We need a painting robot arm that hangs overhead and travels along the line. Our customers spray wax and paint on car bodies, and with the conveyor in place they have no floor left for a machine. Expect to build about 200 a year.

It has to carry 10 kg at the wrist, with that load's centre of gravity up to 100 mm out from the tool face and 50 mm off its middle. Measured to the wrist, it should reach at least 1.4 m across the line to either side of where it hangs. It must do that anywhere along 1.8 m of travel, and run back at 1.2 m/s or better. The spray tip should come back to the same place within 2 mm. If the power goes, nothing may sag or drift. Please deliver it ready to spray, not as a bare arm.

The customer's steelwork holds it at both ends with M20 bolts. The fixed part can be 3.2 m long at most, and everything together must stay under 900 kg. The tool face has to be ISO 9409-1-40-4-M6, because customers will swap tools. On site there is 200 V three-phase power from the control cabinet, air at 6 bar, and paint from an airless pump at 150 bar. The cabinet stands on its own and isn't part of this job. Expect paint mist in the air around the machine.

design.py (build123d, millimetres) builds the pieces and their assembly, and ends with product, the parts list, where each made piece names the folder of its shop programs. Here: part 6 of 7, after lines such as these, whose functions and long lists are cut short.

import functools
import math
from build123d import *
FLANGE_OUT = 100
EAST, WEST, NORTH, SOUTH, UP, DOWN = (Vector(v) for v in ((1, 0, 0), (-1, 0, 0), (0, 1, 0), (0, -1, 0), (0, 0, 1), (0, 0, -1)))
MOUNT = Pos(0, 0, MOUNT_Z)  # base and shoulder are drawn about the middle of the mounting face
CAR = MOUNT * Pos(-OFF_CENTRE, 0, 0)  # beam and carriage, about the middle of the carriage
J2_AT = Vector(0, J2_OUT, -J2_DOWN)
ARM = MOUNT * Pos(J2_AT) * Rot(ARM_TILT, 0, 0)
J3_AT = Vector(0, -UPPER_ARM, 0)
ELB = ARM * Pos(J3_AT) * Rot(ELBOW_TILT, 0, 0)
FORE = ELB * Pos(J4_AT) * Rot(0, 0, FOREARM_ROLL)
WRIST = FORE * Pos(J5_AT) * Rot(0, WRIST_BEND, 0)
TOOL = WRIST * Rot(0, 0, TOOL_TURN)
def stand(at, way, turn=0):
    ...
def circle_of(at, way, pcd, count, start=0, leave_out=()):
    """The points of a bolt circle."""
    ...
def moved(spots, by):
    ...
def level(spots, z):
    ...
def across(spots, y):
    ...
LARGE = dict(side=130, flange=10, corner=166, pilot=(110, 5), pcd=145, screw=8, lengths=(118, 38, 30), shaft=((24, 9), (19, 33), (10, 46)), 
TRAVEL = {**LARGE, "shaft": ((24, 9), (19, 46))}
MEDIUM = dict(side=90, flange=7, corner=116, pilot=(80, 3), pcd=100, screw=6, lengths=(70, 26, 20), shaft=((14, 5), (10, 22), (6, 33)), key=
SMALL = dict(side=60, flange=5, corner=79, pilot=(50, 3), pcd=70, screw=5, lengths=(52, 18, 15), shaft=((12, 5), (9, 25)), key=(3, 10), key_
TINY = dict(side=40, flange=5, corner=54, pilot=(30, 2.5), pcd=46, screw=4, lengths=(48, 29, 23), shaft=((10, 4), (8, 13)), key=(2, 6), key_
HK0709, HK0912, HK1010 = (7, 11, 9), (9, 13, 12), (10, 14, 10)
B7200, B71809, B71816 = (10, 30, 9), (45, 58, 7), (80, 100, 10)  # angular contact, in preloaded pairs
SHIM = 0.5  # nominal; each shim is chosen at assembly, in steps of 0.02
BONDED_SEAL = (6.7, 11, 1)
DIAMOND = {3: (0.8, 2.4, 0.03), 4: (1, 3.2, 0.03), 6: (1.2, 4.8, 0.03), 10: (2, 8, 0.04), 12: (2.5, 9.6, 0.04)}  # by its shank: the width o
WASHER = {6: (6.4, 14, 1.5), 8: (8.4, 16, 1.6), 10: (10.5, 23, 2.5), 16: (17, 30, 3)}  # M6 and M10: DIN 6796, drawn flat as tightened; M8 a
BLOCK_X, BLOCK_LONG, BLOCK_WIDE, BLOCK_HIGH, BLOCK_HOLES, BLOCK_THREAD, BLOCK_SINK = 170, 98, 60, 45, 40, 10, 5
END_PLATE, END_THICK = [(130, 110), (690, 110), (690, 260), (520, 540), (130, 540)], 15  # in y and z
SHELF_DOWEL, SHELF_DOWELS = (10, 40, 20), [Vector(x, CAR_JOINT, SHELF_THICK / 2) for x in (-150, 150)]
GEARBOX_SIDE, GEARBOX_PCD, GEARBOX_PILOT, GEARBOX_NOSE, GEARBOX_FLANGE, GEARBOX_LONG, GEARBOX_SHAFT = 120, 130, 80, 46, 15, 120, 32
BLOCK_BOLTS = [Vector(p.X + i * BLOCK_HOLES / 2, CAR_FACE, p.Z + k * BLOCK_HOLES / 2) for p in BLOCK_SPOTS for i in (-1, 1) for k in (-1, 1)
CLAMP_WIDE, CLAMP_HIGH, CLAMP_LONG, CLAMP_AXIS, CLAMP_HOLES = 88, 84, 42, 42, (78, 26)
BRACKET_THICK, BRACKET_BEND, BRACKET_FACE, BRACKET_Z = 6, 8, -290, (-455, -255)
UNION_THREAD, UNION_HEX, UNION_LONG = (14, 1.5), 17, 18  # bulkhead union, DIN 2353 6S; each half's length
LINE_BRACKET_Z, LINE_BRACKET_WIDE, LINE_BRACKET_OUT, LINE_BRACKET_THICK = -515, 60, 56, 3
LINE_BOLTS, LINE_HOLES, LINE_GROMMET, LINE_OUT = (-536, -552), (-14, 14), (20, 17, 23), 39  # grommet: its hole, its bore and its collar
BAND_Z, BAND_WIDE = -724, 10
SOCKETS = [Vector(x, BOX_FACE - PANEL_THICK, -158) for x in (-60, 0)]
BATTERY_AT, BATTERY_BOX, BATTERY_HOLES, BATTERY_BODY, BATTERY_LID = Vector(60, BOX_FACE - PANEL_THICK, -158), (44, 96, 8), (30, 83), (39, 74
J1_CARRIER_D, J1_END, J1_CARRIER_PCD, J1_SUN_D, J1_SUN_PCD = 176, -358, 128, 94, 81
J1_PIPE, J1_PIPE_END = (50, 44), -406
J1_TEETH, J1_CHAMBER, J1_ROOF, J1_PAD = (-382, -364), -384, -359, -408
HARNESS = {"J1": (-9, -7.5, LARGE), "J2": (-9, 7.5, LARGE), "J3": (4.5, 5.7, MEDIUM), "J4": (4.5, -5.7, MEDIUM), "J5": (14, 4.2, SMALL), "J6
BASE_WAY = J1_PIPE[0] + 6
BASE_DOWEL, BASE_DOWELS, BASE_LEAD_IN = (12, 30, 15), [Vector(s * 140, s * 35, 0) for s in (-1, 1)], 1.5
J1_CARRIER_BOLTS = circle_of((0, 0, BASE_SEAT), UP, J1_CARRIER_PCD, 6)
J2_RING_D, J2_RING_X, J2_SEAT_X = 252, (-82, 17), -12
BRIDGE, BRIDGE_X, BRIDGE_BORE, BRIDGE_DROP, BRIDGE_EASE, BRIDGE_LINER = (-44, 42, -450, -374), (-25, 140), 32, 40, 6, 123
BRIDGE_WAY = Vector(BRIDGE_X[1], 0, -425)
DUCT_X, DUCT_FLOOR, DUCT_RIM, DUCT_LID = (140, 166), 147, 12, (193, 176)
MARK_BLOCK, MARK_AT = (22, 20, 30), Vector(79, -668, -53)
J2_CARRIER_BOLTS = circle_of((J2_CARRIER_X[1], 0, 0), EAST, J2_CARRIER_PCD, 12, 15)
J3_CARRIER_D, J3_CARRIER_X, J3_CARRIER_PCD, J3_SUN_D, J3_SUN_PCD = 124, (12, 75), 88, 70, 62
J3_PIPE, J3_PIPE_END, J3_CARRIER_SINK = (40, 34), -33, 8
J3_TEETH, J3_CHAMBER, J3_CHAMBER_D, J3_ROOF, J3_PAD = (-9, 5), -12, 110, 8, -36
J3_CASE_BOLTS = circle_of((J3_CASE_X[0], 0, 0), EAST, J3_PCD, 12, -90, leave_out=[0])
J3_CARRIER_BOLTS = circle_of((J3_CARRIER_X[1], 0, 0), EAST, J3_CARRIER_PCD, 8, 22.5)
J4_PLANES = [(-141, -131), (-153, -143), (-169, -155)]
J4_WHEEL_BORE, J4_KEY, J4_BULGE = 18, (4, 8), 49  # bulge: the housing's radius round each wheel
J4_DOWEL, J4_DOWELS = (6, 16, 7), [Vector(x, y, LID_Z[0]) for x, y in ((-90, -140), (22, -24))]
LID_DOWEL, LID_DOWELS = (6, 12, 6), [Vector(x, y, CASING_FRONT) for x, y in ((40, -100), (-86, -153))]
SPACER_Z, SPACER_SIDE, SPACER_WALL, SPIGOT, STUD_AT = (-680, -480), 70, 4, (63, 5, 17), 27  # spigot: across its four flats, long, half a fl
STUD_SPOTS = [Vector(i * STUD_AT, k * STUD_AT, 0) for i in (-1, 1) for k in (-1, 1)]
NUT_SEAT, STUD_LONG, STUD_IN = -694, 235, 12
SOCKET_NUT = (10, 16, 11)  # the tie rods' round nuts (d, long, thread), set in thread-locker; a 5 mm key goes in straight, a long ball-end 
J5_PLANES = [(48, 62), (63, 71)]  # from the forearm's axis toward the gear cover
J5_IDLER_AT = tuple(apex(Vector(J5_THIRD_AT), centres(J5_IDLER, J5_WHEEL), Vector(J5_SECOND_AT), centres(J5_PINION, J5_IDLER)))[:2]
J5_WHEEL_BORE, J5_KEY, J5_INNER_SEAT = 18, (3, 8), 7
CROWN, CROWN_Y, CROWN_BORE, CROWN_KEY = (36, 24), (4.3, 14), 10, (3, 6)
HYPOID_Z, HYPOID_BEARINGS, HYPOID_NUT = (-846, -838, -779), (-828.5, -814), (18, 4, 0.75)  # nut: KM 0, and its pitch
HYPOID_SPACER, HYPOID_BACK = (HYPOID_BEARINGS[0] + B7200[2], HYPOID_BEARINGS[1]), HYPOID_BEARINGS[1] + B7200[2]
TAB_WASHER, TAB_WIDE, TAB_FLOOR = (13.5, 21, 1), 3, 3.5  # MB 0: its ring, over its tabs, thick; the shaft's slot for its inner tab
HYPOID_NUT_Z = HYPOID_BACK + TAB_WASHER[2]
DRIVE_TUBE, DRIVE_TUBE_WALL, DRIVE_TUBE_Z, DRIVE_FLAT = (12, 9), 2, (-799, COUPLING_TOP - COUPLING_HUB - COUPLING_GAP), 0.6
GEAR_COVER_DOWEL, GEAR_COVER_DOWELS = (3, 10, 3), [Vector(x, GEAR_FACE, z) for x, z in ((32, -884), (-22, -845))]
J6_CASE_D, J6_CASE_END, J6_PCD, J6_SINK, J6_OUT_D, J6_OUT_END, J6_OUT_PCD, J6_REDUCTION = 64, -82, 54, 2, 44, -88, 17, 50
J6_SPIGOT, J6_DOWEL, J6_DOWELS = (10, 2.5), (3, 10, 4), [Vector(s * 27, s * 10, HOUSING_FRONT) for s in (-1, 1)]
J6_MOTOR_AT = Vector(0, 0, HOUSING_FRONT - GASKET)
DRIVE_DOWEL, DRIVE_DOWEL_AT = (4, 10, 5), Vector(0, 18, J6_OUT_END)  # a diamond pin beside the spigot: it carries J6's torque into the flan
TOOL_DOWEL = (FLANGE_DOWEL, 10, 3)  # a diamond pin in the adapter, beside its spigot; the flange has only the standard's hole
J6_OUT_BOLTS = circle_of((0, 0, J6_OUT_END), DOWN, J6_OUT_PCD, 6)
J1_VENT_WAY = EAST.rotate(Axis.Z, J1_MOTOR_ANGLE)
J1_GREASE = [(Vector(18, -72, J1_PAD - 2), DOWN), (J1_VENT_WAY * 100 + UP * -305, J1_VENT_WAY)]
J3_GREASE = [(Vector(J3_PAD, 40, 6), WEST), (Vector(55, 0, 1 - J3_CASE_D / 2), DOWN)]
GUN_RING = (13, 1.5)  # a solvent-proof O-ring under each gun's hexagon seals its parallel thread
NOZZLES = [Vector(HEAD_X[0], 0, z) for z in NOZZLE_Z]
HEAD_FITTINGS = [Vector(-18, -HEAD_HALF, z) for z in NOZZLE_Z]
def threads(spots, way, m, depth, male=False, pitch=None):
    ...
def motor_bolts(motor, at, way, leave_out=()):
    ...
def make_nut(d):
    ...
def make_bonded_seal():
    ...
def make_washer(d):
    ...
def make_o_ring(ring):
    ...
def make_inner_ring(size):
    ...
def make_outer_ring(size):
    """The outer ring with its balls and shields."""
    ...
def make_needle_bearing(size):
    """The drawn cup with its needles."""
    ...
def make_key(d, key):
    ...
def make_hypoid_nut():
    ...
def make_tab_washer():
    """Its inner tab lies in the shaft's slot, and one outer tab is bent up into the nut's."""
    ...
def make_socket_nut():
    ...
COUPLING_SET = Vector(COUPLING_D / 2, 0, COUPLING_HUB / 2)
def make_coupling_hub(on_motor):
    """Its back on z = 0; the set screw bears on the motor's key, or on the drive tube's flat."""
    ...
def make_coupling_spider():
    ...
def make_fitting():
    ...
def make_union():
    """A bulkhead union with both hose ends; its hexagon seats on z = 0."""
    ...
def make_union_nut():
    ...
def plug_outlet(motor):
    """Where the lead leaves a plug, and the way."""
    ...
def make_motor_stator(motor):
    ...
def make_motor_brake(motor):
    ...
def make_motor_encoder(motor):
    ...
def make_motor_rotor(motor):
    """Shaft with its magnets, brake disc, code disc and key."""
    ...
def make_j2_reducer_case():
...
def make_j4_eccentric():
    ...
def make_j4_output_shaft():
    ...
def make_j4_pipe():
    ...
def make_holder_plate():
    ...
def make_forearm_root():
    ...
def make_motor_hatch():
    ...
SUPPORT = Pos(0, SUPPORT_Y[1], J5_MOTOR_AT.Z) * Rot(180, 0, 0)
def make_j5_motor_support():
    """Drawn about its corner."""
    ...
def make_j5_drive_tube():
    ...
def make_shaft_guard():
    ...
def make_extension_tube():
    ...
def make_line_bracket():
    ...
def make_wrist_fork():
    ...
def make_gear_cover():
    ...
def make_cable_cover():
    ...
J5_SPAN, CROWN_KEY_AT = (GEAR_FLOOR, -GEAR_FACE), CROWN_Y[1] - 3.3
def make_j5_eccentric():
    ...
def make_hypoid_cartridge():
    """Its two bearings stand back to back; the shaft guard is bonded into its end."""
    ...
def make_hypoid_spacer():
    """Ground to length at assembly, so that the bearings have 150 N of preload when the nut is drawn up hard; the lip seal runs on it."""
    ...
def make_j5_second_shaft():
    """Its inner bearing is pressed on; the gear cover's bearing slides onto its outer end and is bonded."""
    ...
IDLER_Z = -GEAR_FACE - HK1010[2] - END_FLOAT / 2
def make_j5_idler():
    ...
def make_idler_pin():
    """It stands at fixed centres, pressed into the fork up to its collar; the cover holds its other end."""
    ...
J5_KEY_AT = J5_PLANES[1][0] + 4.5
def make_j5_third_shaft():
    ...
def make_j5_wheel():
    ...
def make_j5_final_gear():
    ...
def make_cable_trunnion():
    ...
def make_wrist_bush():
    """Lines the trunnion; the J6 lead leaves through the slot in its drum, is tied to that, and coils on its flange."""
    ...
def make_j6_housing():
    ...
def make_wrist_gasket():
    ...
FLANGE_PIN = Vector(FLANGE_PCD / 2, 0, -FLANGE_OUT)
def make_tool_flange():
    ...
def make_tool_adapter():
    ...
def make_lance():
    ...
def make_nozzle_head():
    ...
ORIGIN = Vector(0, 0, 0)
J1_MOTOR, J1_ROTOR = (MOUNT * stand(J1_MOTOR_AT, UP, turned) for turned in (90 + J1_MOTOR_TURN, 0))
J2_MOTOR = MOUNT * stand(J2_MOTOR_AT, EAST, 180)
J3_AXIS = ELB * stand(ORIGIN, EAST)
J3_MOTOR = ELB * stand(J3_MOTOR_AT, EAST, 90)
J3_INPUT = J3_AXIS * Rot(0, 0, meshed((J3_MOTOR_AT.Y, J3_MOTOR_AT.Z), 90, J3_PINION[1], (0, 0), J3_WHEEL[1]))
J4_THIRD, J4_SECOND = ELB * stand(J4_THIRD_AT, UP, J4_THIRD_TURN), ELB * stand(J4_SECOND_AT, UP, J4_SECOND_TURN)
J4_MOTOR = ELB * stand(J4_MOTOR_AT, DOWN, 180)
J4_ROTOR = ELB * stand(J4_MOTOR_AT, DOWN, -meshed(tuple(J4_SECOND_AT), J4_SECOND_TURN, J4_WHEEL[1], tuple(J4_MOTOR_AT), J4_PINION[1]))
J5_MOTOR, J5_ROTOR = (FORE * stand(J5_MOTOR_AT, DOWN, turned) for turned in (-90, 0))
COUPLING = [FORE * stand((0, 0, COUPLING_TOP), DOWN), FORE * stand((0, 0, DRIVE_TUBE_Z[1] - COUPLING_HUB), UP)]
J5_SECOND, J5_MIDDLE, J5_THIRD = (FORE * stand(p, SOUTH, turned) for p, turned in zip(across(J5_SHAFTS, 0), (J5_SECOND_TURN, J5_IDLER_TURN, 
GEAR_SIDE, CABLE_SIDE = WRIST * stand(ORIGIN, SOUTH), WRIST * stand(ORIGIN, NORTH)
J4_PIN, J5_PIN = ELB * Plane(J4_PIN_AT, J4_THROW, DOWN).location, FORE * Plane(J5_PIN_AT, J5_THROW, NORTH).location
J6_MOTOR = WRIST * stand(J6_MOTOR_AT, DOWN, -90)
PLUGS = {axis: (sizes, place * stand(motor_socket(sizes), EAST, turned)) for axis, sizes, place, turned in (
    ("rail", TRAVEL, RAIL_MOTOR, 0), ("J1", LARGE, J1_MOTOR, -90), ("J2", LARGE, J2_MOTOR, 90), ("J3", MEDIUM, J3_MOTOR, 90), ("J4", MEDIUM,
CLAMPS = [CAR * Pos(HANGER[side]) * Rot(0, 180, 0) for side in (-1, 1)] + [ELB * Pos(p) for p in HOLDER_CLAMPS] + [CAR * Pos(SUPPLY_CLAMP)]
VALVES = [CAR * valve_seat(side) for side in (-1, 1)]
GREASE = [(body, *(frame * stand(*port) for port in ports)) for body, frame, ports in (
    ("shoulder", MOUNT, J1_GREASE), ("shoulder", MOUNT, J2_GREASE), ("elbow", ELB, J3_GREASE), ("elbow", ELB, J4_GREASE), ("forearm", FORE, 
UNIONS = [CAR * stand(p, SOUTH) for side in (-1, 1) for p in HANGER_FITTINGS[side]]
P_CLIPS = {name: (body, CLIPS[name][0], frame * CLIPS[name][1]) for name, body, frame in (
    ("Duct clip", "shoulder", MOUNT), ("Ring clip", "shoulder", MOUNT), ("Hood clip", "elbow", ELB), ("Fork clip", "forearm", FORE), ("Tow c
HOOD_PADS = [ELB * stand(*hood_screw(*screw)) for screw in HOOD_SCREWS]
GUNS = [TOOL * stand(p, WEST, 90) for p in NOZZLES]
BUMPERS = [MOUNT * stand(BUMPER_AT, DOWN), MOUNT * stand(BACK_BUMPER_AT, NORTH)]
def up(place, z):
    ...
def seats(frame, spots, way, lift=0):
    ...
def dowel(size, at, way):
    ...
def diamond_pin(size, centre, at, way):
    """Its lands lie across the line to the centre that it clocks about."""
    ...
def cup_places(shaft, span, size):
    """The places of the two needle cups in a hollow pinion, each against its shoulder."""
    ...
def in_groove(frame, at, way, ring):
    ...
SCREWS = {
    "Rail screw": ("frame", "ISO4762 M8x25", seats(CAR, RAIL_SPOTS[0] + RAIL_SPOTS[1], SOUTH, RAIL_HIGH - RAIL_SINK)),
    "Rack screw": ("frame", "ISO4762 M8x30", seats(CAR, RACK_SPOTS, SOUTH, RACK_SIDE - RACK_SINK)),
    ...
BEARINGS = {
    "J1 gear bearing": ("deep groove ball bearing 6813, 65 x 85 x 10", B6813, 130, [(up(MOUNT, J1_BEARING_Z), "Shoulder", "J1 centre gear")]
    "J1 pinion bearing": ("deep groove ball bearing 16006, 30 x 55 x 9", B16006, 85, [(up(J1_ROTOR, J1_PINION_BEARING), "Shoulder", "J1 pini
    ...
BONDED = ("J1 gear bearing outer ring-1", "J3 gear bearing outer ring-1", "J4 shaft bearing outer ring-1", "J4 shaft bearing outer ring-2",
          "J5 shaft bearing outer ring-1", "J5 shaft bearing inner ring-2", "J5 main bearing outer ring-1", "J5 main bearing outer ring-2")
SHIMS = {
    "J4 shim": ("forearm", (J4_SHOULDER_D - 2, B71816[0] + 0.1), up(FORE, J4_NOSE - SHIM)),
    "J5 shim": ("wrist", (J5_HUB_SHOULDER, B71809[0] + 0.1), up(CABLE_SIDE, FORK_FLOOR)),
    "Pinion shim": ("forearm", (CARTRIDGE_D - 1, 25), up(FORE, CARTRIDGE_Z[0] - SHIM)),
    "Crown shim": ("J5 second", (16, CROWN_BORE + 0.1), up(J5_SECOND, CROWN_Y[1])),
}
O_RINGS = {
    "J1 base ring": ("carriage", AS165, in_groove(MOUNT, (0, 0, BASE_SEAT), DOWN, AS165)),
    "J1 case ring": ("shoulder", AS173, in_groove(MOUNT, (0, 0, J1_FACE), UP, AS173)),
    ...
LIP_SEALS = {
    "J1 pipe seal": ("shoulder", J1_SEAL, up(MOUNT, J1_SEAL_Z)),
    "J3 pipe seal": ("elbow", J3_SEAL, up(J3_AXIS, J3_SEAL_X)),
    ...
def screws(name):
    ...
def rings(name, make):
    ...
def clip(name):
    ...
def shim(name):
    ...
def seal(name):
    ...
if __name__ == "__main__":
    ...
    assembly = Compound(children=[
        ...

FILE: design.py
        up(J1_ROTOR, J1_PINION_NUT + WASHER[10][2]) * make_nut(10),  # J1 pinion nut-1
        MOUNT * make_shoulder(),  # Shoulder-1
        BUMPERS[0] * make_arm_buffer(),  # Arm buffer-1
        BUMPERS[1] * make_back_buffer(),  # Back buffer-1
        MOUNT * Pos(J2_AT) * make_j2_reducer_case(),  # J2 reducer case-1
        ARM * make_j2_reducer_carrier(),  # J2 reducer carrier-1
        up(J2_MOTOR, -J2_RING_X[0]) * make_j2_reducer_sun(),  # J2 reducer sun-1
        J2_MOTOR * make_j2_input_shaft(),  # J2 input shaft-1
        up(J2_MOTOR, LARGE["shaft"][1][1]) * make_draw_nut(),  # Draw nut-1
        MOUNT * make_cable_duct(),  # Cable duct-1
        MOUNT * make_duct_lid(),  # Duct lid-1
        ARM * make_upper_arm(),  # Upper arm-1
        ARM * make_shoulder_plate(),  # Shoulder plate-1
        ARM * make_cable_guard(),  # Cable guard-1
        ARM * Pos(MARK_AT) * make_mark_block(),  # Mark block-1
        ARM * Pos(J3_AT) * make_elbow_plate(),  # Elbow plate-1
        ARM * make_elbow_cap(),  # Elbow cap-1
        ARM * Pos(J3_AT) * make_j3_reducer_carrier(),  # J3 reducer carrier-1
        ELB * make_j3_reducer_case(),  # J3 reducer case-1
        J3_INPUT * make_j3_reducer_sun(),  # J3 reducer sun-1
        J3_INPUT * make_j3_centre_gear(),  # J3 centre gear-1
        J3_AXIS * make_j3_pipe(),  # J3 pipe-1
        ELB * make_elbow_casing(),  # Elbow casing-1
        ELB * make_elbow_cover(),  # Elbow cover-1
        *[place * make_hood_pad() for place in HOOD_PADS],  # Hood pad
        *[place * make_motor_stator(MEDIUM) for place in (J3_MOTOR, J4_MOTOR)],  # Medium motor stator
        *[place * make_motor_brake(MEDIUM) for place in (J3_MOTOR, J4_MOTOR)],  # Medium motor brake
        *[place * make_motor_encoder(MEDIUM) for place in (J3_MOTOR, J4_MOTOR)],  # Medium motor encoder
        *[place * make_motor_rotor(MEDIUM) for place in (J3_MOTOR, J4_ROTOR)],  # Medium motor rotor
        J3_MOTOR * make_j3_pinion(),  # J3 pinion-1
        J4_ROTOR * make_j4_pinion(),  # J4 pinion-1
        *[up(place, z) * make_washer(6) for place, z in ((J3_MOTOR, J3_PINION_NUT), (J4_ROTOR, J4_PINION_NUT))],  # Pinion washer
        *[up(place, z + WASHER[6][2]) * make_nut(6) for place, z in ((J3_MOTOR, J3_PINION_NUT), (J4_ROTOR, J4_PINION_NUT))],  # Pinion nut
        ELB * make_gearbox_lid(),  # Gearbox lid-1
        ELB * make_j4_housing(),  # J4 housing-1
        ELB * dowel(J4_DOWEL, J4_DOWELS[0], UP),  # Housing dowel-1
        ELB * diamond_pin(J4_DOWEL, *J4_DOWELS, UP),  # Housing diamond pin-1
        ELB * dowel(LID_DOWEL, LID_DOWELS[0], UP),  # Lid dowel-1
        ELB * diamond_pin(LID_DOWEL, *LID_DOWELS, UP),  # Lid diamond pin-1
        J4_SECOND * make_j4_second_shaft(),  # J4 second shaft-1
        J4_THIRD * make_j4_third_shaft(),  # J4 third shaft-1
        *[up(shaft, plane[0]) * make_j4_wheel() for shaft, plane in zip((J4_SECOND, J4_THIRD), J4_PLANES)],  # J4 wheel
        *[up(shaft, sum(plane) / 2) * make_key(J4_WHEEL_BORE, J4_KEY) for shaft, plane in zip((J4_SECOND, J4_THIRD), J4_PLANES)],  # J4 key
        FORE * make_j4_output_shaft(),  # J4 output shaft-1
        FORE * make_j4_pipe(),  # J4 pipe-1
        FORE * make_forearm_root(),  # Forearm root-1
        FORE * make_motor_hatch(),  # Motor hatch-1
        FORE * SUPPORT * make_j5_motor_support(),  # J5 motor support-1
        J5_MOTOR * make_motor_stator(SMALL),  # J5 motor stator-1
        J5_MOTOR * make_motor_brake(SMALL),  # J5 motor brake-1
        J5_MOTOR * make_motor_encoder(SMALL),  # J5 motor encoder-1
        J5_ROTOR * make_motor_rotor(SMALL),  # J5 motor rotor-1
        COUPLING[0] * make_coupling_hub(True),  # Motor hub-1
        COUPLING[0] * make_coupling_spider(),  # Coupling spider-1
        COUPLING[1] * make_coupling_hub(False),  # Tube hub-1
        FORE * make_shaft_guard(),  # Shaft guard-1
        FORE * make_j5_drive_tube(),  # J5 drive tube-1
        FORE * make_extension_tube(),  # Extension tube-1
        *[seat * make_socket_nut() for seat in seats(FORE, level(STUD_SPOTS, NUT_SEAT), DOWN)],  # Tie rod nut
        FORE * make_wrist_fork(),  # Wrist fork-1
        FORE * make_hypoid_pinion(),  # Hypoid pinion-1
        FORE * make_hypoid_cartridge(),  # Hypoid cartridge-1
        up(FORE, HYPOID_NUT_Z) * make_hypoid_nut(),  # Hypoid nut-1
        up(FORE, HYPOID_BACK) * make_tab_washer(),  # Tab washer-1
        FORE * make_hypoid_spacer(),  # Hypoid spacer-1
        up(FORE, HYPOID_KEY_AT) * make_key(DRIVE_TUBE[1], SMALL["key"]),  # Hypoid key-1
        J5_SECOND * make_hypoid_crown(),  # Hypoid crown-1
        J5_SECOND * make_j5_second_shaft(),  # J5 second shaft-1
        J5_MIDDLE * make_j5_idler(),  # J5 idler-1
        up(J5_MIDDLE, IDLER_Z) * make_needle_bearing(HK1010),  # Idler bearing-1
        FORE * stand(*across([J5_IDLER_AT], 0), SOUTH) * make_idler_pin(),  # Idler pin-1
        J5_THIRD * make_j5_third_shaft(),  # J5 third shaft-1
        up(J5_THIRD, J5_PLANES[1][0]) * make_j5_wheel(),  # J5 wheel-1
        up(J5_THIRD, J5_KEY_AT) * make_key(J5_WHEEL_BORE, J5_KEY),  # J5 key-1
        up(J5_SECOND, CROWN_KEY_AT) * make_key(CROWN_BORE, CROWN_KEY),  # Crown key-1
        GEAR_SIDE * make_j5_final_gear(),  # J5 final gear-1
        CABLE_SIDE * make_cable_trunnion(),  # Cable trunnion-1
        FORE * make_gear_cover(),  # Gear cover-1
        FORE * dowel(GEAR_COVER_DOWEL, GEAR_COVER_DOWELS[0], SOUTH),  # Cover dowel-1
        FORE * diamond_pin(GEAR_COVER_DOWEL, *GEAR_COVER_DOWELS, SOUTH),  # Cover diamond pin-1
        FORE * make_cable_cover(),  # Cable cover-1
        WRIST * make_j6_housing(),  # J6 housing-1
        WRIST * make_wrist_gasket(),  # Wrist gasket-1
        WRIST * dowel(J6_DOWEL, J6_DOWELS[0], DOWN),  # Wrist dowel-1
        WRIST * diamond_pin(J6_DOWEL, *J6_DOWELS, DOWN),  # Wrist diamond pin-1
        J6_MOTOR * make_motor_stator(TINY),  # J6 motor stator-1
        J6_MOTOR * make_motor_brake(TINY),  # J6 motor brake-1
        J6_MOTOR * make_motor_encoder(TINY),  # J6 motor encoder-1
        J6_MOTOR * make_motor_rotor(TINY),  # J6 motor rotor-1
        WRIST * make_j6_reducer_case(),  # J6 reducer case-1
        TOOL * make_j6_flexspline(),  # J6 flexspline-1
        J6_MOTOR * make_j6_wave_generator(),  # J6 wave generator-1
        TOOL * make_tool_flange(),  # Tool flange-1
        TOOL * diamond_pin(DRIVE_DOWEL, UP * J6_OUT_END, DRIVE_DOWEL_AT, UP),  # Flange dowel-1
        TOOL * diamond_pin(TOOL_DOWEL, DOWN * FLANGE_OUT, FLANGE_PIN, UP),  # Tool dowel-1
        TOOL * make_tool_adapter(),  # Tool adapter-1
        TOOL * make_lance(),  # Lance-1
        TOOL * make_nozzle_head(),  # Nozzle head-1
        *[in_groove(TOOL, port, WEST, GUN_RING) * make_o_ring(GUN_RING) for port in NOZZLES],  # Nozzle ring
        *[place * make_nozzle_valve() for place in GUNS],  # Nozzle
        *[seat * make_fitting() for seat in seats(TOOL, HEAD_FITTINGS, SOUTH)],  # Fitting
        *[place * make_union() for place in UNIONS],  # Union
        *[up(place, -BRACKET_THICK - 4) * make_union_nut() for place in UNIONS],  # Union nut
        CAR * make_left_hose_bracket(),  # Left hose bracket-1

        CAR * make_right_hose_bracket(),  # Right hose bracket-1
        *[place * make_valve_block() for place in VALVES],  # Valve block
        ELB * make_holder_plate(),  # Holder plate-1
        *[place * make_hose_clamp(False) for place in CLAMPS],  # Clamp foot
        *[place * make_hose_clamp(True) for place in CLAMPS],  # Clamp cap
        *[place * Pos(0, -CLAMP_AXIS, 0) * make_hose_sleeve() for place in CLAMPS[:4]],  # Conduit end
        CLAMPS[4] * Pos(0, -CLAMP_AXIS, 0) * make_clamp_insert(),  # Clamp insert-1
        FORE * make_line_bracket(),  # Line bracket-1
        *[FORE * Pos(-SPACER_SIDE / 2 - LINE_OUT, y, LINE_BRACKET_Z - LINE_BRACKET_THICK) * make_grommet() for y in LINE_HOLES],  # Grommet
        CABLE_SIDE * make_wrist_bush(),  # Wrist bush-1
        MOUNT * stand((0, 0, BRIDGE[2]), DOWN) * make_cable_bush(BRIDGE_DROP, 8),  # Shoulder bush-1
        MOUNT * stand(BRIDGE_WAY + EAST * (DUCT_FLOOR - DUCT_X[0]), EAST) * make_cable_bush(BRIDGE_BORE, BRIDGE_LINER),  # Bridge liner-1
        *[inlet * make_grease_nipple() for _, inlet, _ in GREASE[:4]],  # Grease nipple
        GREASE[4][1] * make_funnel_nipple(),  # Funnel nipple-1
        *[outlet * make_bonded_seal() for _, _, outlet in GREASE],  # Plug seal
        *[up(seat, -BONDED_SEAL[2]) * make_bonded_seal() for seat in SCREWS["J3 case screw"][2]],  # Screw seal
        J4_PIN * make_j4_eccentric(),  # J4 eccentric-1
        J5_PIN * make_j5_eccentric(),  # J5 eccentric-1
        *[place * make_needle_bearing(HK0912) for place in cup_places(J4_THIRD, J4_SPAN, HK0912)],  # J4 needle bearing
        *[place * make_needle_bearing(HK0709) for place in cup_places(J5_THIRD, J5_SPAN, HK0709)],  # J5 needle bearing
        shim("J4 shim"),  # J4 shim-1
        shim("J5 shim"),  # J5 shim-1
        shim("Pinion shim"),  # Pinion shim-1
        shim("Crown shim"),  # Crown shim-1
        clip("Duct clip"),  # Duct clip-1
        clip("Ring clip"),  # Ring clip-1
        clip("Hood clip"),  # Hood clip-1
        clip("Fork clip"),  # Fork clip-1
        clip("Tow clip"),  # Tow clip-1
        clip("Cheek clip"),  # Cheek clip-1
        CLAMPS[0] * make_clamp_plate(),  # Clamp plate-1
        up(FORE, BAND_Z) * make_band(),  # Band clamp-1
        *rings("J1 gear bearing", make_outer_ring),  # J1 gear bearing outer ring
        *rings("J1 gear bearing", make_inner_ring),  # J1 gear bearing inner ring
        *rings("J1 pinion bearing", make_outer_ring),  # J1 pinion bearing outer ring
        *rings("J1 pinion bearing", make_inner_ring),  # J1 pinion bearing inner ring
        *rings("J3 gear bearing", make_outer_ring),  # J3 gear bearing outer ring
        *rings("J3 gear bearing", make_inner_ring),  # J3 gear bearing inner ring
        *rings("J4 main bearing", make_outer_ring),  # J4 main bearing outer ring
        *rings("J4 main bearing", make_inner_ring),  # J4 main bearing inner ring
        *rings("J4 shaft bearing", make_outer_ring),  # J4 shaft bearing outer ring
        *rings("J4 shaft bearing", make_inner_ring),  # J4 shaft bearing inner ring
        *rings("Hypoid bearing", make_outer_ring),  # Hypoid bearing outer ring
        *rings("Hypoid bearing", make_inner_ring),  # Hypoid bearing inner ring
        *rings("J5 shaft bearing", make_outer_ring),  # J5 shaft bearing outer ring
        *rings("J5 shaft bearing", make_inner_ring),  # J5 shaft bearing inner ring
        *rings("J5 main bearing", make_outer_ring),  # J5 main bearing outer ring
        *rings("J5 main bearing", make_inner_ring),  # J5 main bearing inner ring
        seal("J1 base ring"),  # J1 base ring-1
        seal("J1 case ring"),  # J1 case ring-1
        seal("J1 motor ring"),  # J1 motor ring-1
        seal("J2 case ring"),  # J2 case ring-1
        seal("J2 motor ring"),  # J2 motor ring-1
        seal("J2 arm ring"),  # J2 arm ring-1
        seal("J3 pipe ring"),  # J3 pipe ring-1
        seal("J3 case ring"),  # J3 case ring-1
        seal("J3 motor ring"),  # J3 motor ring-1
        seal("J4 motor ring"),  # J4 motor ring-1
        seal("J4 pin ring"),  # J4 pin ring-1
        seal("J5 pin ring"),  # J5 pin ring-1
        seal("J1 pipe seal"),  # J1 pipe seal-1
        seal("J3 pipe seal"),  # J3 pipe seal-1
        seal("J4 shaft seal"),  # J4 shaft seal-1
        seal("J4 pipe seal"),  # J4 pipe seal-1
        seal("J5 hub seal"),  # J5 hub seal-1
        seal("Hypoid seal"),  # Hypoid seal-1
        *screws("Rail screw"),  # Rail screw
        *screws("Rack screw"),  # Rack screw
        *screws("Block screw"),  # Block screw
        *screws("Plate screw"),  # Plate screw
        *screws("Shelf screw"),  # Shelf screw
        *screws("Post screw"),  # Post screw
        *screws("Striker screw"),  # Striker screw
        *screws("Cable bracket screw"),  # Cable bracket screw
        *screws("Gearbox screw"),  # Gearbox screw
        *screws("Slide screw"),  # Slide screw
        *screws("Jack screw"),  # Jack screw
        *screws("Tow screw"),  # Tow screw
        *screws("Fixed end screw"),  # Fixed end screw
        *screws("Towed end screw"),  # Towed end screw
        *screws("Supply clamp screw"),  # Supply clamp screw
        *screws("End disc screw"),  # End disc screw
        *screws("Beam earth screw"),  # Beam earth screw
        *screws("Base earth screw"),  # Base earth screw
        *screws("Rail motor screw"),  # Rail motor screw
        *screws("Bracket screw"),  # Bracket screw
        *screws("Valve screw"),  # Valve screw
        *screws("Hanger clamp screw"),  # Hanger clamp screw
        *screws("Base screw"),  # Base screw
        *screws("Panel screw"),  # Panel screw
        *screws("Socket screw"),  # Socket screw
        *screws("Battery screw"),  # Battery screw
        *screws("Battery lid screw"),  # Battery lid screw
        *screws("J1 carrier screw"),  # J1 carrier screw
        *screws("Base stop screw"),  # Base stop screw
        *screws("Shoulder stop screw"),  # Shoulder stop screw
        *screws("Buffer screw"),  # Buffer screw
        *screws("J1 case screw"),  # J1 case screw
        *screws("J1 gear screw"),  # J1 gear screw
        *screws("J1 motor screw"),  # J1 motor screw
        *screws("J2 case screw"),  # J2 case screw
        *screws("J2 motor screw"),  # J2 motor screw
        *screws("Draw screw"),  # Draw screw
        *screws("Duct screw"),  # Duct screw
        *screws("Duct lid screw"),  # Duct lid screw
        *screws("J2 carrier screw"),  # J2 carrier screw
        *screws("Guard screw"),  # Guard screw
        *screws("Mark screw"),  # Mark screw
        *screws("J3 carrier screw"),  # J3 carrier screw
        *screws("Cap screw"),  # Cap screw
        *screws("J3 case screw"),  # J3 case screw
        *screws("J3 gear screw"),  # J3 gear screw
        *screws("J3 motor screw"),  # J3 motor screw
        *screws("J4 motor screw"),  # J4 motor screw
        *screws("Housing screw"),  # Housing screw
        *screws("Lid screw"),  # Lid screw
        *screws("Gear case screw"),  # Gear case screw
        *screws("Hood screw"),  # Hood screw
        *screws("Blanking screw"),  # Blanking screw
        *screws("Holder screw"),  # Holder screw
        *screws("Holder clamp screw"),  # Holder clamp screw
        *screws("Root screw"),  # Root screw
        *screws("J5 motor screw"),  # J5 motor screw
        *screws("Support screw"),  # Support screw
        *screws("Coupling screw"),  # Coupling screw
        *screws("Cartridge screw"),  # Cartridge screw
        *screws("J4 lock screw"),  # J4 lock screw
        *screws("J5 lock screw"),  # J5 lock screw
        *screws("Access plug"),  # Access plug
        *screws("Hatch screw"),  # Hatch screw
        *screws("Tie rod"),  # Tie rod
        *screws("Line bracket screw"),  # Line bracket screw
        *screws("Gear cover screw"),  # Gear cover screw
        *screws("Cable cover screw"),  # Cable cover screw
        *screws("Hub screw"),  # Hub screw
        *screws("Trunnion screw"),  # Trunnion screw
        *screws("J6 motor screw"),  # J6 motor screw
        *screws("J6 case screw"),  # J6 case screw
        *screws("Wave generator screw"),  # Wave generator screw
        *screws("Flange screw"),  # Flange screw
        *screws("Tool screw"),  # Tool screw
        *screws("Shoulder grease plug"),  # Shoulder grease plug
        *screws("Elbow grease plug"),  # Elbow grease plug
        *screws("Wrist grease plug"),  # Wrist grease plug
        *screws("Duct clip screw"),  # Duct clip screw
        *screws("Ring clip screw"),  # Ring clip screw
        *screws("Hood clip screw"),  # Hood clip screw
        *screws("Fork clip screw"),  # Fork clip screw
        *screws("Tow clip screw"),  # Tow clip screw
        *screws("Cheek clip screw"),  # Cheek clip screw
        *screws("Set screw"),  # Set screw
    ])

    def each(name, *numbers):
        return [f"{name}-{k}" for k in numbers or range(1, len(SCREWS[name][2]) + 1)]

    def one(*names):
        return [name if name[0] == "@" or name.rpartition("-")[2].isdigit() else name + "-1" for name in names]

    def spot(frame, at=ORIGIN):
        return [round(c, 3) for c in (frame * Pos(at)).position]

    def heading(frame, way=UP):
        return [round(c, 6) for c in (frame * Pos(way)).position - frame.position]

    def made(material, finish, *names):
        return {name: {"folder": name.lower().replace(" ", "_"), "material": material, "finish": finish} for name in names}

    def sold(name, grams, finish="steel", threaded=(), material="steel"):
        return {"bought": name, "grams": grams, "material": material, "finish": finish, **({"threads": threaded} if threaded else {})}

    def diamond(size, grams):
        d, length, out = size
        return sold(f"diamond locating pin {d} x {length}, hardened and ground, shank p6, head {d - DIAMOND[d][2]:g} x {out}", grams)

    def pins(name):
        return one(f"{name} dowel", f"{name} diamond pin")

    def motor(prefix, sizes, name, grams):
        (_, seat), (d, end) = sizes["shaft"][-2:]
        shaft = threads([(0, 0, end)], UP, d, end - seat, male=True) if len(sizes["shaft"]) == 3 else threads([(0, 0, end)], UP, 3, 9) if sizes is TINY else ()
        return {f"{prefix} motor stator": sold(name, round(0.6 * grams), "black paint"), f"{prefix} motor brake": sold(name, round(0.17 * grams), "black paint"),
                f"{prefix} motor encoder": sold(name, round(0.03 * grams), "#c0201a plastic", material="PBT-GF30"), f"{prefix} motor rotor": sold(name, round(0.19 * grams), threaded=shaft),
                f"{prefix} motor plug": sold(name, round(0.01 * grams), "black plastic", material="PA6-GF30")}

    def motor_case(prefix, k=1):
        return [f"{prefix} motor {part}-{k}" for part in ("stator", "brake", "encoder")]

    def motor_unit(prefix, k=1):
        return [*motor_case(prefix, k), f"{prefix} motor rotor-{k}"]

    def bearing(name, k=1):
        return [f"{name} outer ring-{k}", f"{name} inner ring-{k}"]

    YELLOW, GREY = "#e8c410 paint", "#5f686e paint"
    GUIDE, RACK_SET, GEARBOX = "profile rail and carriage 30, 2680 long, 38.7 kN", "helical rack and pinion set, module 3, 20 teeth, 2500 long", "planetary gearbox 120, 8:1, 120 Nm"
    J1_UNIT, J2_UNIT, J3_UNIT = "hollow cycloidal reducer 37:1, 980 Nm", "cycloidal reducer 175:1, 1080 Nm", "hollow cycloidal reducer 37:1, 270 Nm"
    HYPOID, WAVE, CONDUIT_CLAMP = "hypoid gearbox set 8:1, lapped pinion and crown wheel", "flat strain wave reducer 17, 50:1, 11 Nm, sealed, with crossed roller bearing", "split conduit clamp 70"
    CELL_BOX = "panel battery box for 4 D cells in series, 6 V, with contacts, 1 A fuse and brass inserts"
    OILER_SET, JAW_COUPLING = "single-point lubricator 60 ml, M10, with felt rack brush", "backlash-free jaw coupling 25 x 34, bores 9 and 12, 5 Nm"
    pieces = {
        **made("structural steel S355", YELLOW, "Beam", "Lower beam", "Chain guide", "Lower seat", "Upper seat", "End plate"),
        **made("mild steel S235", GREY, "Carriage plate", "Carriage shelf", "Carriage cheek", "Post", "Striker pad", "Cable bracket", "Tow arm", "Drive plate", "Connector panel", "Harness shelf"),
        **made("cast iron", GREY, "Base"), **made("cast iron", YELLOW, "Shoulder"),
        **made("aluminium A356", YELLOW, "Cable duct", "Duct lid", "Upper arm", "Cable guard", "Elbow casing", "Elbow cover", "J4 housing", "Forearm root", "Wrist fork", "J6 housing"),
        **made("aluminium 6061-T6", YELLOW, "Elbow cap", "Gearbox lid", "Motor hatch", "Gear cover", "Cable cover"),
        **made("aluminium 6061-T6", "aluminium", "Mark block", "Extension tube", "Shaft guard", "Tool adapter", "Nozzle head"), **made("aluminium 6061-T6", "#30363c paint", "Holder plate"),
        **made("aluminium 5052-H32", "aluminium", "Left hose bracket", "Right hose bracket", "Line bracket"),
        **made("case-hardening steel 16MnCr5", "steel", "J1 centre gear", "J1 pinion", "J2 input shaft", "J3 centre gear", "J3 pinion", "J4 pinion", "J4 wheel", "J4 second shaft", "J4 third shaft", "J4 output shaft",
               "J5 second shaft", "J5 idler", "J5 third shaft", "J5 wheel", "J5 final gear"),
        **made("steel C45", "steel", "J1 pipe", "J3 pipe", "J4 pipe", "Hypoid cartridge"),
        **made("steel C45", "blackened steel", "Draw nut", "Shoulder plate", "Elbow plate", "J5 drive tube", "Cable trunnion", "Tool flange"),
        **made("mild steel S235", "blackened steel", "J5 motor support"), **made("structural steel S355", "blackened steel", "Stop sleeve"),
        **made("bearing steel 100Cr6", "steel", "Idler pin", "J4 eccentric", "J5 eccentric", "Hypoid spacer"), **made("stainless steel 304", "stainless steel", "Lance", "Clamp plate"),
        **made("aluminium 1050-H14", "aluminium", "Wrist gasket"), **made("acetal (POM)", "black plastic", "Wrist bush"), **made("TPU", "black rubber", "Arm buffer", "Back buffer"),
        **motor("Rail", TRAVEL, "AC servo motor 130, 200 V 3 kW, 8 Nm, 5000 rpm, keyed shaft, with 24 V brake and absolute encoder", 10500),
        **motor("Large", LARGE, "AC servo motor 130, 200 V 2.5 kW, 8 Nm, 5000 rpm, with 24 V brake and absolute encoder", 10500),
        **motor("Medium", MEDIUM, "AC servo motor 90, 200 V 750 W, 2.5 Nm, 5000 rpm, with 24 V brake and absolute encoder", 3800),
        **motor("J5", SMALL, "AC servo motor 60, 200 V 200 W, 0.65 Nm, 5000 rpm, with 24 V brake and absolute encoder", 1300),
        **motor("J6", TINY, "AC servo motor 40, 200 V 100 W, 0.32 Nm, 5000 rpm, with 24 V brake, absolute encoder and 0.6 m flat high-flex lead", 650),
        **{name: sold("push-pull cable connector pair 12, keyed, screened, 12 poles, 250 V 3 A", 14, "nickel", material="brass") for name in ("J6 motor plug", "J6 lead socket")},
        "Rail": sold(GUIDE, 12000), "Rail block": sold(GUIDE, 900, threaded=threads(BLOCK_THREADS, SOUTH, 8, BLOCK_THREAD)),
        "Rack": sold(RACK_SET, 14000), "Rail pinion": sold(RACK_SET, 520, "blackened steel"),
        "Rail gearbox": sold(GEARBOX, 4600, "aluminium", threads(motor_bolts(LARGE, (0, 0, -GEARBOX_LONG), UP), DOWN, 8, 16) + threads(GEARBOX_THREADS, UP, 8, GEARBOX_FLANGE)),
        "Rail gearbox input": sold(GEARBOX, 500), "Rail gearbox output": sold(GEARBOX, 1100, threaded=threads([GEARBOX_END], UP, 8, 16)), "End disc": sold("shaft end disc 40 x 3 for M8", 28, "blackened steel"),
        "J1 reducer case": sold(J1_UNIT, 6500, "blackened steel", threads([J1_GREASE[1][0]], J1_VENT_WAY, 6, 10)), "J1 reducer carrier": sold(J1_UNIT, 10000, "blackened steel", threads(J1_CARRIER_BOLTS, UP, 14, 32)),
        "J1 reducer sun": sold(J1_UNIT, 1400, threaded=threads(circle_of((0, 0, J1_TEETH[1] - 2), UP, J1_SUN_PCD, 6), DOWN, 5, 12)),
        "J2 reducer case": sold(J2_UNIT, 4600, "blackened steel"), "J2 reducer carrier": sold(J2_UNIT, 11000, "blackened steel", threads(J2_CARRIER_BOLTS, EAST, 12, 24)), "J2 reducer sun": sold(J2_UNIT, 160),
        "J3 reducer case": sold(J3_UNIT, 3500, "black paint", threads([J3_GREASE[1][0]], DOWN, 6, 10)), "J3 reducer carrier": sold(J3_UNIT, 4400, "blackened steel", threads(moved(J3_CARRIER_BOLTS, WEST * J3_CARRIER_SINK), EAST, 8, 29)),
        "J3 reducer sun": sold(J3_UNIT, 600, threaded=threads(circle_of((0, 0, J3_TEETH[1] - 2), UP, J3_SUN_PCD, 6), DOWN, 4, 11)),
        "Hypoid pinion": sold(HYPOID, 45, threaded=threads([UP * (HYPOID_NUT_Z + HYPOID_NUT[1] + 1)], UP, B7200[0], HYPOID_NUT[1] + TAB_WASHER[2] + 2, True, HYPOID_NUT[2])), "Hypoid crown": sold(HYPOID, 55),
        "Hypoid nut": sold("lock nut KM 0, M10 x 0.75", 4, threaded=threads([ORIGIN], DOWN, B7200[0], HYPOID_NUT[1], pitch=HYPOID_NUT[2])), "Tab washer": sold("tab washer MB 0, DIN 5406", 1.3),
        **{name: sold(JAW_COUPLING, 14, "aluminium", threads([COUPLING_SET], EAST, 4, 7.5), "aluminium") for name in ("Motor hub", "Tube hub")}, "Coupling spider": sold(JAW_COUPLING, 3, "red plastic", material="TPU"),
        **{name: sold(f"shim ring {round(inside)} x {outside} x {SHIM}, steel, selected", round(0.003 * (outside ** 2 - inside ** 2), 1)) for name, (_, (outside, inside), _) in SHIMS.items()},
        "Rack oiler": sold(OILER_SET, 110, "grey plastic", threads([ORIGIN], UP, 10, 10, male=True), "PA6"), "Rack brush": sold(OILER_SET, 45, "aluminium", threads([ORIGIN], NORTH, 10, 10, male=True), "aluminium"),
        "Chain end": sold("end bracket with tie comb for energy chain 100 x 50, R150", 90, "black plastic", material="PA6-GF30"),
        "J6 reducer case": sold(WAVE, 300, "blackened steel", threads(motor_bolts(TINY, J6_MOTOR_AT, UP), UP, 4, 8)), "J6 flexspline": sold(WAVE, 100, "blackened steel", threads(J6_OUT_BOLTS, DOWN, 4, 7.5)), "J6 wave generator": sold(WAVE, 55),
        "Rail buffer": sold("cellular polyurethane buffer 100 x 100, stud M12 x 15", 600, "black rubber", threads([ORIGIN], UP, 12, END_THICK, male=True), "rubber"),
        "Socket": sold("heavy-duty modular connector 10 B, keyed, earthed, 400 V, with 40 A, 16 A and signal modules, hood, two levers and cable gland", 420, "grey paint", material="aluminium"),
        "Battery box": sold(CELL_BOX, 110, "black plastic", threads(BATTERY_LID_BOLTS, UP, 4, BATTERY_BOX[2] - 0.5), "ABS"), "Battery lid": sold(CELL_BOX, 30, "black plastic", material="ABS"),
        "Earth lug": sold("bare ring terminal 6 mm2, M6", 2.1, "tin", material="copper"),
        "Cell": sold("alkaline cell R20 (D), 1.5 V", 140),
        "Valve block": sold("manifold of 3 solenoid air valves 3/2, normally closed, 10 bar, 24 V 2 W", 300, "grey plastic", material="aluminium"),
        "Fitting": sold("high-pressure hose fitting M6 with sealing edge, for DN3 hose, 400 bar", 11, "stainless steel", threads([ORIGIN], UP, 6, 5, male=True), "stainless steel"),
        "Union": sold("bulkhead union DIN 2353 6S, M14 x 1.5, 400 bar", 30, "stainless steel", threads([ORIGIN], UP, UNION_THREAD[0], UNION_LONG, True, UNION_THREAD[1]), "stainless steel"),
        "Union nut": sold("bulkhead nut M14 x 1.5", 3, "stainless steel", threads([ORIGIN], DOWN, UNION_THREAD[0], 4, pitch=UNION_THREAD[1]), "stainless steel"),
        **{name: sold(f"P-clip {d} mm, band 12 wide, rubber-lined steel, M5", 3 + 0.35 * d, "blackened steel" if name == "Ring clip" else "zinc steel") for name, (_, d, _) in P_CLIPS.items()},
        **{name: sold("bonded seal M6, 6.7 x 11 x 1, nitrile, 400 bar", 0.35, "zinc steel") for name in ("Plug seal", "Screw seal")},
        **{name: sold("drawn cup needle bearing HK{0:02d}{2:02d}, {0} x {1} x {2}".format(*size), grams) for name, size, grams in (("J4 needle bearing", HK0912, 4.6), ("J5 needle bearing", HK0709, 2.6), ("Idler bearing", HK1010, 4))},
        "Nozzle": sold("automatic airless spray gun M10, 250 bar, air-piloted needle, normally closed, fan tip 0.4", 230, "stainless steel", threads([ORIGIN], UP, 10, 8, male=True), "stainless steel"),
        "Nozzle ring": {"bought": "ORING {}x{}".format(*GUN_RING), "material": "rubber FKM"},
        "Clamp foot": sold(CONDUIT_CLAMP, 90, "#141c2c plastic", material="PA6"), "Clamp cap": sold(CONDUIT_CLAMP, 90, "#141c2c plastic", material="PA6"),
        "Conduit end": sold("end sleeve for corrugated conduit 70", 130, "black plastic", material="PA6"),
        "Clamp insert": sold("multi-cable rubber insert for conduit clamp 70", 90, "black rubber", material="rubber NBR"),
        "Base bush": {**sold(f"split rubber multi-cable bush for a {BASE_WAY} hole, 6 ways, with strain relief", 40, "black rubber", material="rubber NBR"), "flexible": True},
        "Bridge liner": {**sold(f"flanged nylon cable sleeve for a {BRIDGE_BORE} hole, cut to length", 20, "black plastic", material="PA6"), "flexible": True},
        "Hood pad": sold("self-adhesive rubber washer 12 x 5.5 x 1.5", 0.2, "black rubber", material="rubber NBR"),
        "Band clamp": {**sold("worm-drive hose clip 50 to 70", 25, "stainless steel", material="stainless steel"), "flexible": True},
        "Grommet": {**sold("snap-in nylon bush for a 20 hole in 3 sheet", 1, "black plastic", material="PA6"), "flexible": True},
        **{name: {**sold(f"ribbed cable bush for a {d} hole", 2, "black plastic", material="PA6"), "flexible": True} for name, d in (("Pipe bush", J1_PIPE[1]), ("Shoulder bush", BRIDGE_DROP))},
        "Grease nipple": sold("grease nipple DIN 71412 A, M6", 3, "zinc steel", threads([ORIGIN], UP, 6, 5.5, male=True)),
        "Funnel nipple": sold("funnel grease nipple DIN 3405 A, M6", 2, "zinc steel", threads([ORIGIN], UP, 6, 6, male=True)),
        "Circlip": {**sold("external circlip DIN 471, 30 x 1.5", 3, "blackened steel", material="spring steel"), "flexible": True},
        "J4 key": sold("parallel key DIN 6885 A 4 x 4 x 8", 1), "J5 key": sold("parallel key DIN 6885 A 3 x 3 x 8", 0.5), "Crown key": sold("parallel key DIN 6885 A 3 x 3 x 6", 0.4), "Hypoid key": sold("parallel key DIN 6885 A 3 x 3 x 10", 0.7),
        "J1 pinion washer": sold("conical lock washer DIN 6796, M10", 6.5), "Pinion washer": sold("conical lock washer DIN 6796, M6", 1.4), "Base washer": {"bought": "ISO7089 M16"}, "Block washer": {"bought": "ISO7089 M8"}, "Slide washer": {"bought": "ISO7089 M8"},
        "J1 pinion nut": {"bought": "ISO4032 M10"}, "Pinion nut": {"bought": "ISO4032 M6"}, "Jack nut": {"bought": "ISO4032 M8"},
        "Tie rod nut": sold("round nut with hexagon socket M6, 10 x 16, key 5, class 10", 6, "blackened steel", threads([ORIGIN], DOWN, 6, SOCKET_NUT[2])),
        "Base dowel": {"bought": "ISO2338 12x30"}, "Lid dowel": {"bought": "ISO2338 6x12"}, "Housing dowel": {"bought": "ISO2338 6x16"}, "Cover dowel": {"bought": "ISO2338 3x10"}, "Wrist dowel": {"bought": "ISO2338 3x10"}, "Shelf dowel": {"bought": "ISO2338 10x40"},
        "Shelf diamond pin": diamond(SHELF_DOWEL, 20), "Base diamond pin": diamond(BASE_DOWEL, 22), "Lid diamond pin": diamond(LID_DOWEL, 2.1), "Housing diamond pin": diamond(J4_DOWEL, 2.9),
        "Cover diamond pin": diamond(GEAR_COVER_DOWEL, 0.5), "Wrist diamond pin": diamond(J6_DOWEL, 0.5), "Flange dowel": diamond(DRIVE_DOWEL, 0.8), "Tool dowel": diamond(TOOL_DOWEL, 1.9),
        **{name: {"bought": size, **({} if body in ("frame", "carriage") or "clamp" in name else {"finish": "blackened steel"})} for name, (body, size, _) in SCREWS.items()},
        **{f"{name} {ring} ring": sold(title, round(share * grams, 1)) for name, (title, _, grams, _) in BEARINGS.items() for ring, share in (("outer", 0.65), ("inner", 0.35))},
        **{name: {"bought": f"ORING {size[0]}x{size[1]}", "material": "rubber NBR"} for name, (_, size, _) in O_RINGS.items()},
        **{name: sold("rotary shaft seal {} x {} x {}, type A, nbr".format(*size), round((size[1] ** 2 - size[0] ** 2) * size[2] / 600), "black rubber", material="rubber NBR") for name, (_, size, _) in LIP_SEALS.items()},
    }
    pieces["Forearm root"]["threads"] = threads(level(STUD_SPOTS, SPACER_Z[1]), DOWN, 6, STUD_IN + 1)

    bodies = {
        "frame": one("Beam", "Lower seat", "Upper seat", "Rack", "Earth lug", "Chain end") + [c for name in ("Lower beam", "Chain guide", "End plate", "Rail buffer", "Rail") for c in each(name, 1, 2)],
        "carriage": one("Carriage plate", "Carriage shelf", "Rail gearbox", "Base", "Connector panel", "Battery box", "Battery lid", "Stop sleeve", "J1 reducer carrier", "J1 pipe", "Left hose bracket", "Right hose bracket", "Clamp plate", "Earth lug-2")
        + one("Cable bracket", "Tow arm", "Chain end-2", "Clamp foot-5", "Clamp cap-5", "Clamp insert", "Rack oiler", "Rack brush", "Drive plate", "Jack nut", "Harness shelf", "Base bush", "Pipe bush", "Rail motor plug")
        + pins("Shelf") + pins("Base") + [c for name in ("Carriage cheek", "Post", "Striker pad", "Socket", "Valve block", "Clamp foot", "Clamp cap", "Conduit end") for c in each(name, 1, 2)]
        + [c for name in ("Rail block", "Base washer", "Slide washer", "Cell") for c in each(name, 1, 2, 3, 4)] + each("Block washer", *range(1, len(BLOCK_BOLTS) + 1))
        + [c for name in ("Union", "Union nut") for c in each(name, *range(1, len(UNIONS) + 1))] + motor_case("Rail"),
        "rail pinion": one("Rail pinion", "Rail gearbox output", "End disc"),
        "rail rotor": one("Rail motor rotor", "Rail gearbox input"),
        "shoulder": one("Shoulder", "Stop sleeve-2", "J1 reducer case", "J2 reducer case", "Shoulder bush", "Bridge liner", "Cable duct", "Duct lid", "Arm buffer", "Back buffer") + each("Large motor plug", 1, 2) + motor_case("Large") + motor_case("Large", 2),
        "J1 input": one("J1 centre gear", "J1 reducer sun"),
        "J1 rotor": one("Large motor rotor-1", "J1 pinion", "Circlip", "J1 pinion washer", "J1 pinion nut"),
        "J2 rotor": one("Large motor rotor-2", "J2 input shaft", "Draw nut", "J2 reducer sun"),
        "arm": one("Upper arm", "J2 reducer carrier", "Shoulder plate", "Cable guard", "Mark block", "Elbow plate", "Elbow cap", "J3 reducer carrier", "J3 pipe"),
        "elbow": one("Elbow casing", "Elbow cover", "J3 reducer case", "Gearbox lid", "J4 housing", "J4 eccentric", "Holder plate") + motor_case("Medium") + motor_case("Medium", 2)
        + pins("Housing") + pins("Lid") + each("Medium motor plug", 1, 2) + each("Hood pad", *range(1, len(HOOD_PADS) + 1))
        + [c for name in ("Clamp foot", "Clamp cap", "Conduit end") for c in each(name, 3, 4)] + each("Screw seal", *range(1, len(J3_CASE_BOLTS) + 1)),
        "J3 input": one("J3 centre gear", "J3 reducer sun"),
        "J3 rotor": one("Medium motor rotor", "J3 pinion", "Pinion washer", "Pinion nut"),
        "J4 rotor": one("Medium motor rotor-2", "J4 pinion", "Pinion washer-2", "Pinion nut-2"),
        "J4 second": one("J4 second shaft", "J4 wheel", "J4 key"),
        "J4 third": one("J4 third shaft", "J4 wheel-2", "J4 key-2") + each("J4 needle bearing", 1, 2),
        "forearm": one("Forearm root", "J4 output shaft", "J4 pipe", "Motor hatch", "J5 motor support", "Extension tube", "Wrist fork", "Gear cover", "Cable cover", "Line bracket", "Band clamp")
        + one("Hypoid cartridge", "Shaft guard", "Idler pin", "J5 eccentric", "Funnel nipple", "J5 motor plug", "J6 lead socket", "J6 motor plug") + each("Tie rod nut", 1, 2, 3, 4) + pins("Cover") + each("Grommet", 1, 2) + motor_case("J5"),
        "J5 rotor": one("J5 motor rotor", "Motor hub", "Coupling spider", "Tube hub", "J5 drive tube", "Hypoid pinion", "Hypoid key", "Hypoid spacer", "Tab washer", "Hypoid nut"),
        "J5 second": one("J5 second shaft", "Hypoid crown", "Crown key"),
        "J5 idler": one("J5 idler", "Idler bearing"),
        "J5 third": one("J5 third shaft", "J5 wheel", "J5 key") + each("J5 needle bearing", 1, 2),
        "wrist": one("J6 housing", "J5 final gear", "Cable trunnion", "Wrist bush", "Wrist gasket", "J6 reducer case") + pins("Wrist") + motor_case("J6"),
        "J6 rotor": one("J6 motor rotor", "J6 wave generator"),
        "flange": one("Tool flange", "J6 flexspline", "Tool dowel", "Tool adapter", "Lance", "Nozzle head", "Flange dowel") + each("Nozzle ring", 1, 2) + each("Nozzle", 1, 2) + each("Fitting", 1, 2),
    }
    for name, (body, _, _) in SCREWS.items():
        bodies[body] += each(name)
    for name, (body, _, _) in (O_RINGS | LIP_SEALS | P_CLIPS | SHIMS).items():
        bodies[body] += one(name)
    for k, (body, *_) in enumerate(GREASE, 1):
        bodies[body] += each("Grease nipple", k) * (k < 5) + each("Plug seal", k)
    ring_seats = [[ring, seat, "glue" if ring in BONDED else "press"] for name, (_, _, _, copies) in BEARINGS.items()
                  for k, (_, *carriers) in enumerate(copies, 1) for ring, seat in zip(bearing(name, k), one(*carriers))]
    for ring, seat, _ in ring_seats:
        next(copies for copies in bodies.values() if seat in copies).append(ring)

    def joined(how, *pairs):
        return [[*one(a, b), how] for a, b in pairs]

    # Liquid gasket seals the gearbox lid to the J4 housing, the forearm root to its shaft, the J5 final gear to the J6 housing, and the gear cover and the hypoid cartridge to the fork
    # Dowels (m6) and lip seals (rubber jacket) are sold oversize and drawn at their holes' size; pressed wheels and needle cups also get retaining compound
    joins = [
        *ring_seats,
        *joined("press", ("Idler bearing", "J5 idler"), ("Idler pin", "Wrist fork"), *((f"{axis} needle bearing-{k}", f"{axis} third shaft") for axis in ("J4", "J5") for k in (1, 2))),
        *joined("glue", ("J5 drive tube", "Hypoid pinion"), ("Hypoid key", "Hypoid pinion"), ("Shaft guard", "Hypoid cartridge")),  # retaining compound, put in on the bench; the key carries the torque
        *joined("glue", *((f"Hood pad-{k}", "Elbow casing") for k in range(1, len(HOOD_PADS) + 1))),
        *joined("glue", ("J1 pipe", "J1 reducer carrier"), ("J3 pipe", "J3 reducer carrier"), ("J4 pipe", "J4 output shaft")),  # retaining compound, which also seals the grease in
        *joined("weld", *(("Beam", name) for name in ("Lower beam-1", "Lower seat", "Upper seat", "End plate-1", "End plate-2", "Chain guide-1", "Chain guide-2"))),
        *joined("weld", ("Lower beam-1", "Lower beam-2"), ("Lower beam-1", "Lower seat"), *((f"Lower beam-{i}", f"End plate-{k}") for i in (1, 2) for k in (1, 2))),
        *joined("weld", ("Harness shelf", "Connector panel")),
        *joined("press", ("Rail pinion", "Rail gearbox output"), ("Hypoid crown", "J5 second shaft"),
                ("J4 wheel-1", "J4 second shaft"), ("J4 wheel-2", "J4 third shaft"), ("J5 wheel", "J5 third shaft"),
                ("J1 pipe seal", "Shoulder"), ("J3 pipe seal", "Elbow casing"), ("J4 shaft seal", "J4 housing"), ("J4 pipe seal", "Gearbox lid"), ("J5 hub seal", "Wrist fork"), ("Hypoid seal", "Hypoid cartridge"),
                *((pin, "J4 housing") for pin in pins("Housing")), *((pin, "Wrist fork") for pin in pins("Cover")), *((pin, "J6 housing") for pin in pins("Wrist")), ("Tool dowel", "Tool adapter"),
                *((pin, "Carriage shelf") for pin in pins("Shelf") + pins("Base")), *((pin, "Gearbox lid") for pin in pins("Lid")), ("Flange dowel", "Tool flange"),
                ("Wrist bush", "Cable trunnion"), ("Shoulder bush", "Shoulder"), ("Bridge liner", "Cable duct"), ("Base bush", "Harness shelf"), ("Pipe bush", "J1 pipe")),
        *joined("snap", *((f"Grommet-{k}", "Line bracket") for k in (1, 2))),
        *joined("clamp", ("Band clamp", "Wrist fork"), ("Fork clip", "J6 lead socket"), ("Clamp insert", "Clamp cap-5"), *((f"Conduit end-{k}", f"Clamp cap-{k}") for k in (1, 2, 3, 4))),
    ]

    def hinge(name, on, moves, place, way=UP, **words):
        return {"name": name, "type": "hinge", "on": on, "moves": moves, "at": spot(place), "axis": heading(place, way), **words}

    def spinning(body, on, place, way=UP):
        return hinge(body, on, body, place, way)

    def geared(follows, drive, pinion, wheel, *between):
        return {"follows": follows, "drive": drive, "ratio": -wheel[1] / pinion[1], "between": one(*between)}

    def reduced(follows, drive, ratio, *between):
        return {"follows": follows, "drive": drive, "ratio": ratio, "between": one(*between), "unit": True}

    def drive(joint, prefix, k, rated, peak, speed):
        return {"joint": joint, "by": [f"{prefix} motor stator-{k}", f"{prefix} motor rotor-{k}"], "rated": rated, "peak": peak, "speed": speed, "brake": True}

    # The frames that the cables' points are given in, each with the body that carries it
    ON = {"beam": ("frame", CAR), "car": ("carriage", CAR), "base": ("carriage", MOUNT), "shoulder": ("shoulder", MOUNT), "arm": ("arm", ARM),
          "elbow": ("elbow", ELB), "fore": ("forearm", FORE), "hand": ("wrist", WRIST), "tool": ("flange", TOOL)}

    def route(*stops):
        """Stops (frame, point, way) as (body, place, direction); a way left out follows the neighbours."""
        places = [(ON[s[0]][1] * Pos(Vector(s[1]))).position for s in stops]
        chords = [(b - a).normalized() for a, b in zip(places, places[1:])]
        ways = [Vector(heading(ON[s[0]][1], Vector(s[2]))) if len(s) > 2 else chords[max(k - 1, 0)] + chords[min(k, len(chords) - 1)] for k, s in enumerate(stops)]
        return [(ON[s[0]][0], place, way.normalized()) for s, place, way in zip(stops, places, ways)]

    def abreast(bundle, across, side, other=0):
        """One strand of a bundle; across is its first offset's direction at the start."""
        strand, last = [], bundle[0][2]
        for body, place, way in bundle:
            if last.cross(way).length > 1e-6:
                across = across.rotate(Axis(ORIGIN, last.cross(way)), last.get_angle(way))
            strand.append((body, place + across * side + way.cross(across) * other, way))
            last = way
        return strand

    def cable(d, finish, *stretches):
        return {"d": d, "finish": finish, "through": [[body, [round(c, 2) for c in place], [round(c, 4) for c in way]] for stretch in stretches for body, place, way in stretch]}

    def backward(stretch):
        return [(body, place, -way) for body, place, way in stretch[::-1]]

    def into(body, place, at, way):
        return [(body, (place * Pos(at)).position, Vector(heading(place, -way)))]

    def plug(body, axis):
        sizes, place = PLUGS[axis]
        return into(body, place, *plug_outlet(sizes))

    def lead(axis, pin, *onward):
        """A motor's lead from its pins (in x toward the other socket, and z) up through the base bush, over the arch, and on from there."""
        x, y, sizes = HARNESS[axis]
        pins = (("base", SOCKETS[y < 0] + Vector(math.copysign(pin[0], y), reach, pin[1]), NORTH) for reach in (14, 20))
        return cable(sizes["plug"][0], BLACK, route(*pins), abreast(swan_neck, WEST, y, x), *onward)

    def bundled(axis):
        """From the swivel pipe to the hood; the thick leads lie side by side on the duct's floor, and in the elbow pipe the leads change sides, so that the thin ones come out toward the hood clip."""
        x, y, _ = HARNESS[axis]
        strand = [stop for stretch, thin_side in ((trunk, EAST), (duct, -slant), (limb, WEST)) for stop in abreast(stretch, thin_side, x - trunk_x, -y)]
        entry = (ELB.inverse() * Pos(strand[-1][1])).position
        turns = [("elbow", entry.rotate(Axis.X, 60 * k) + WEST * 33 * k) for k in range(4)]
        return strand + route((*turns[0], WEST), *turns[1:3], (*turns[3], WEST))[1:]
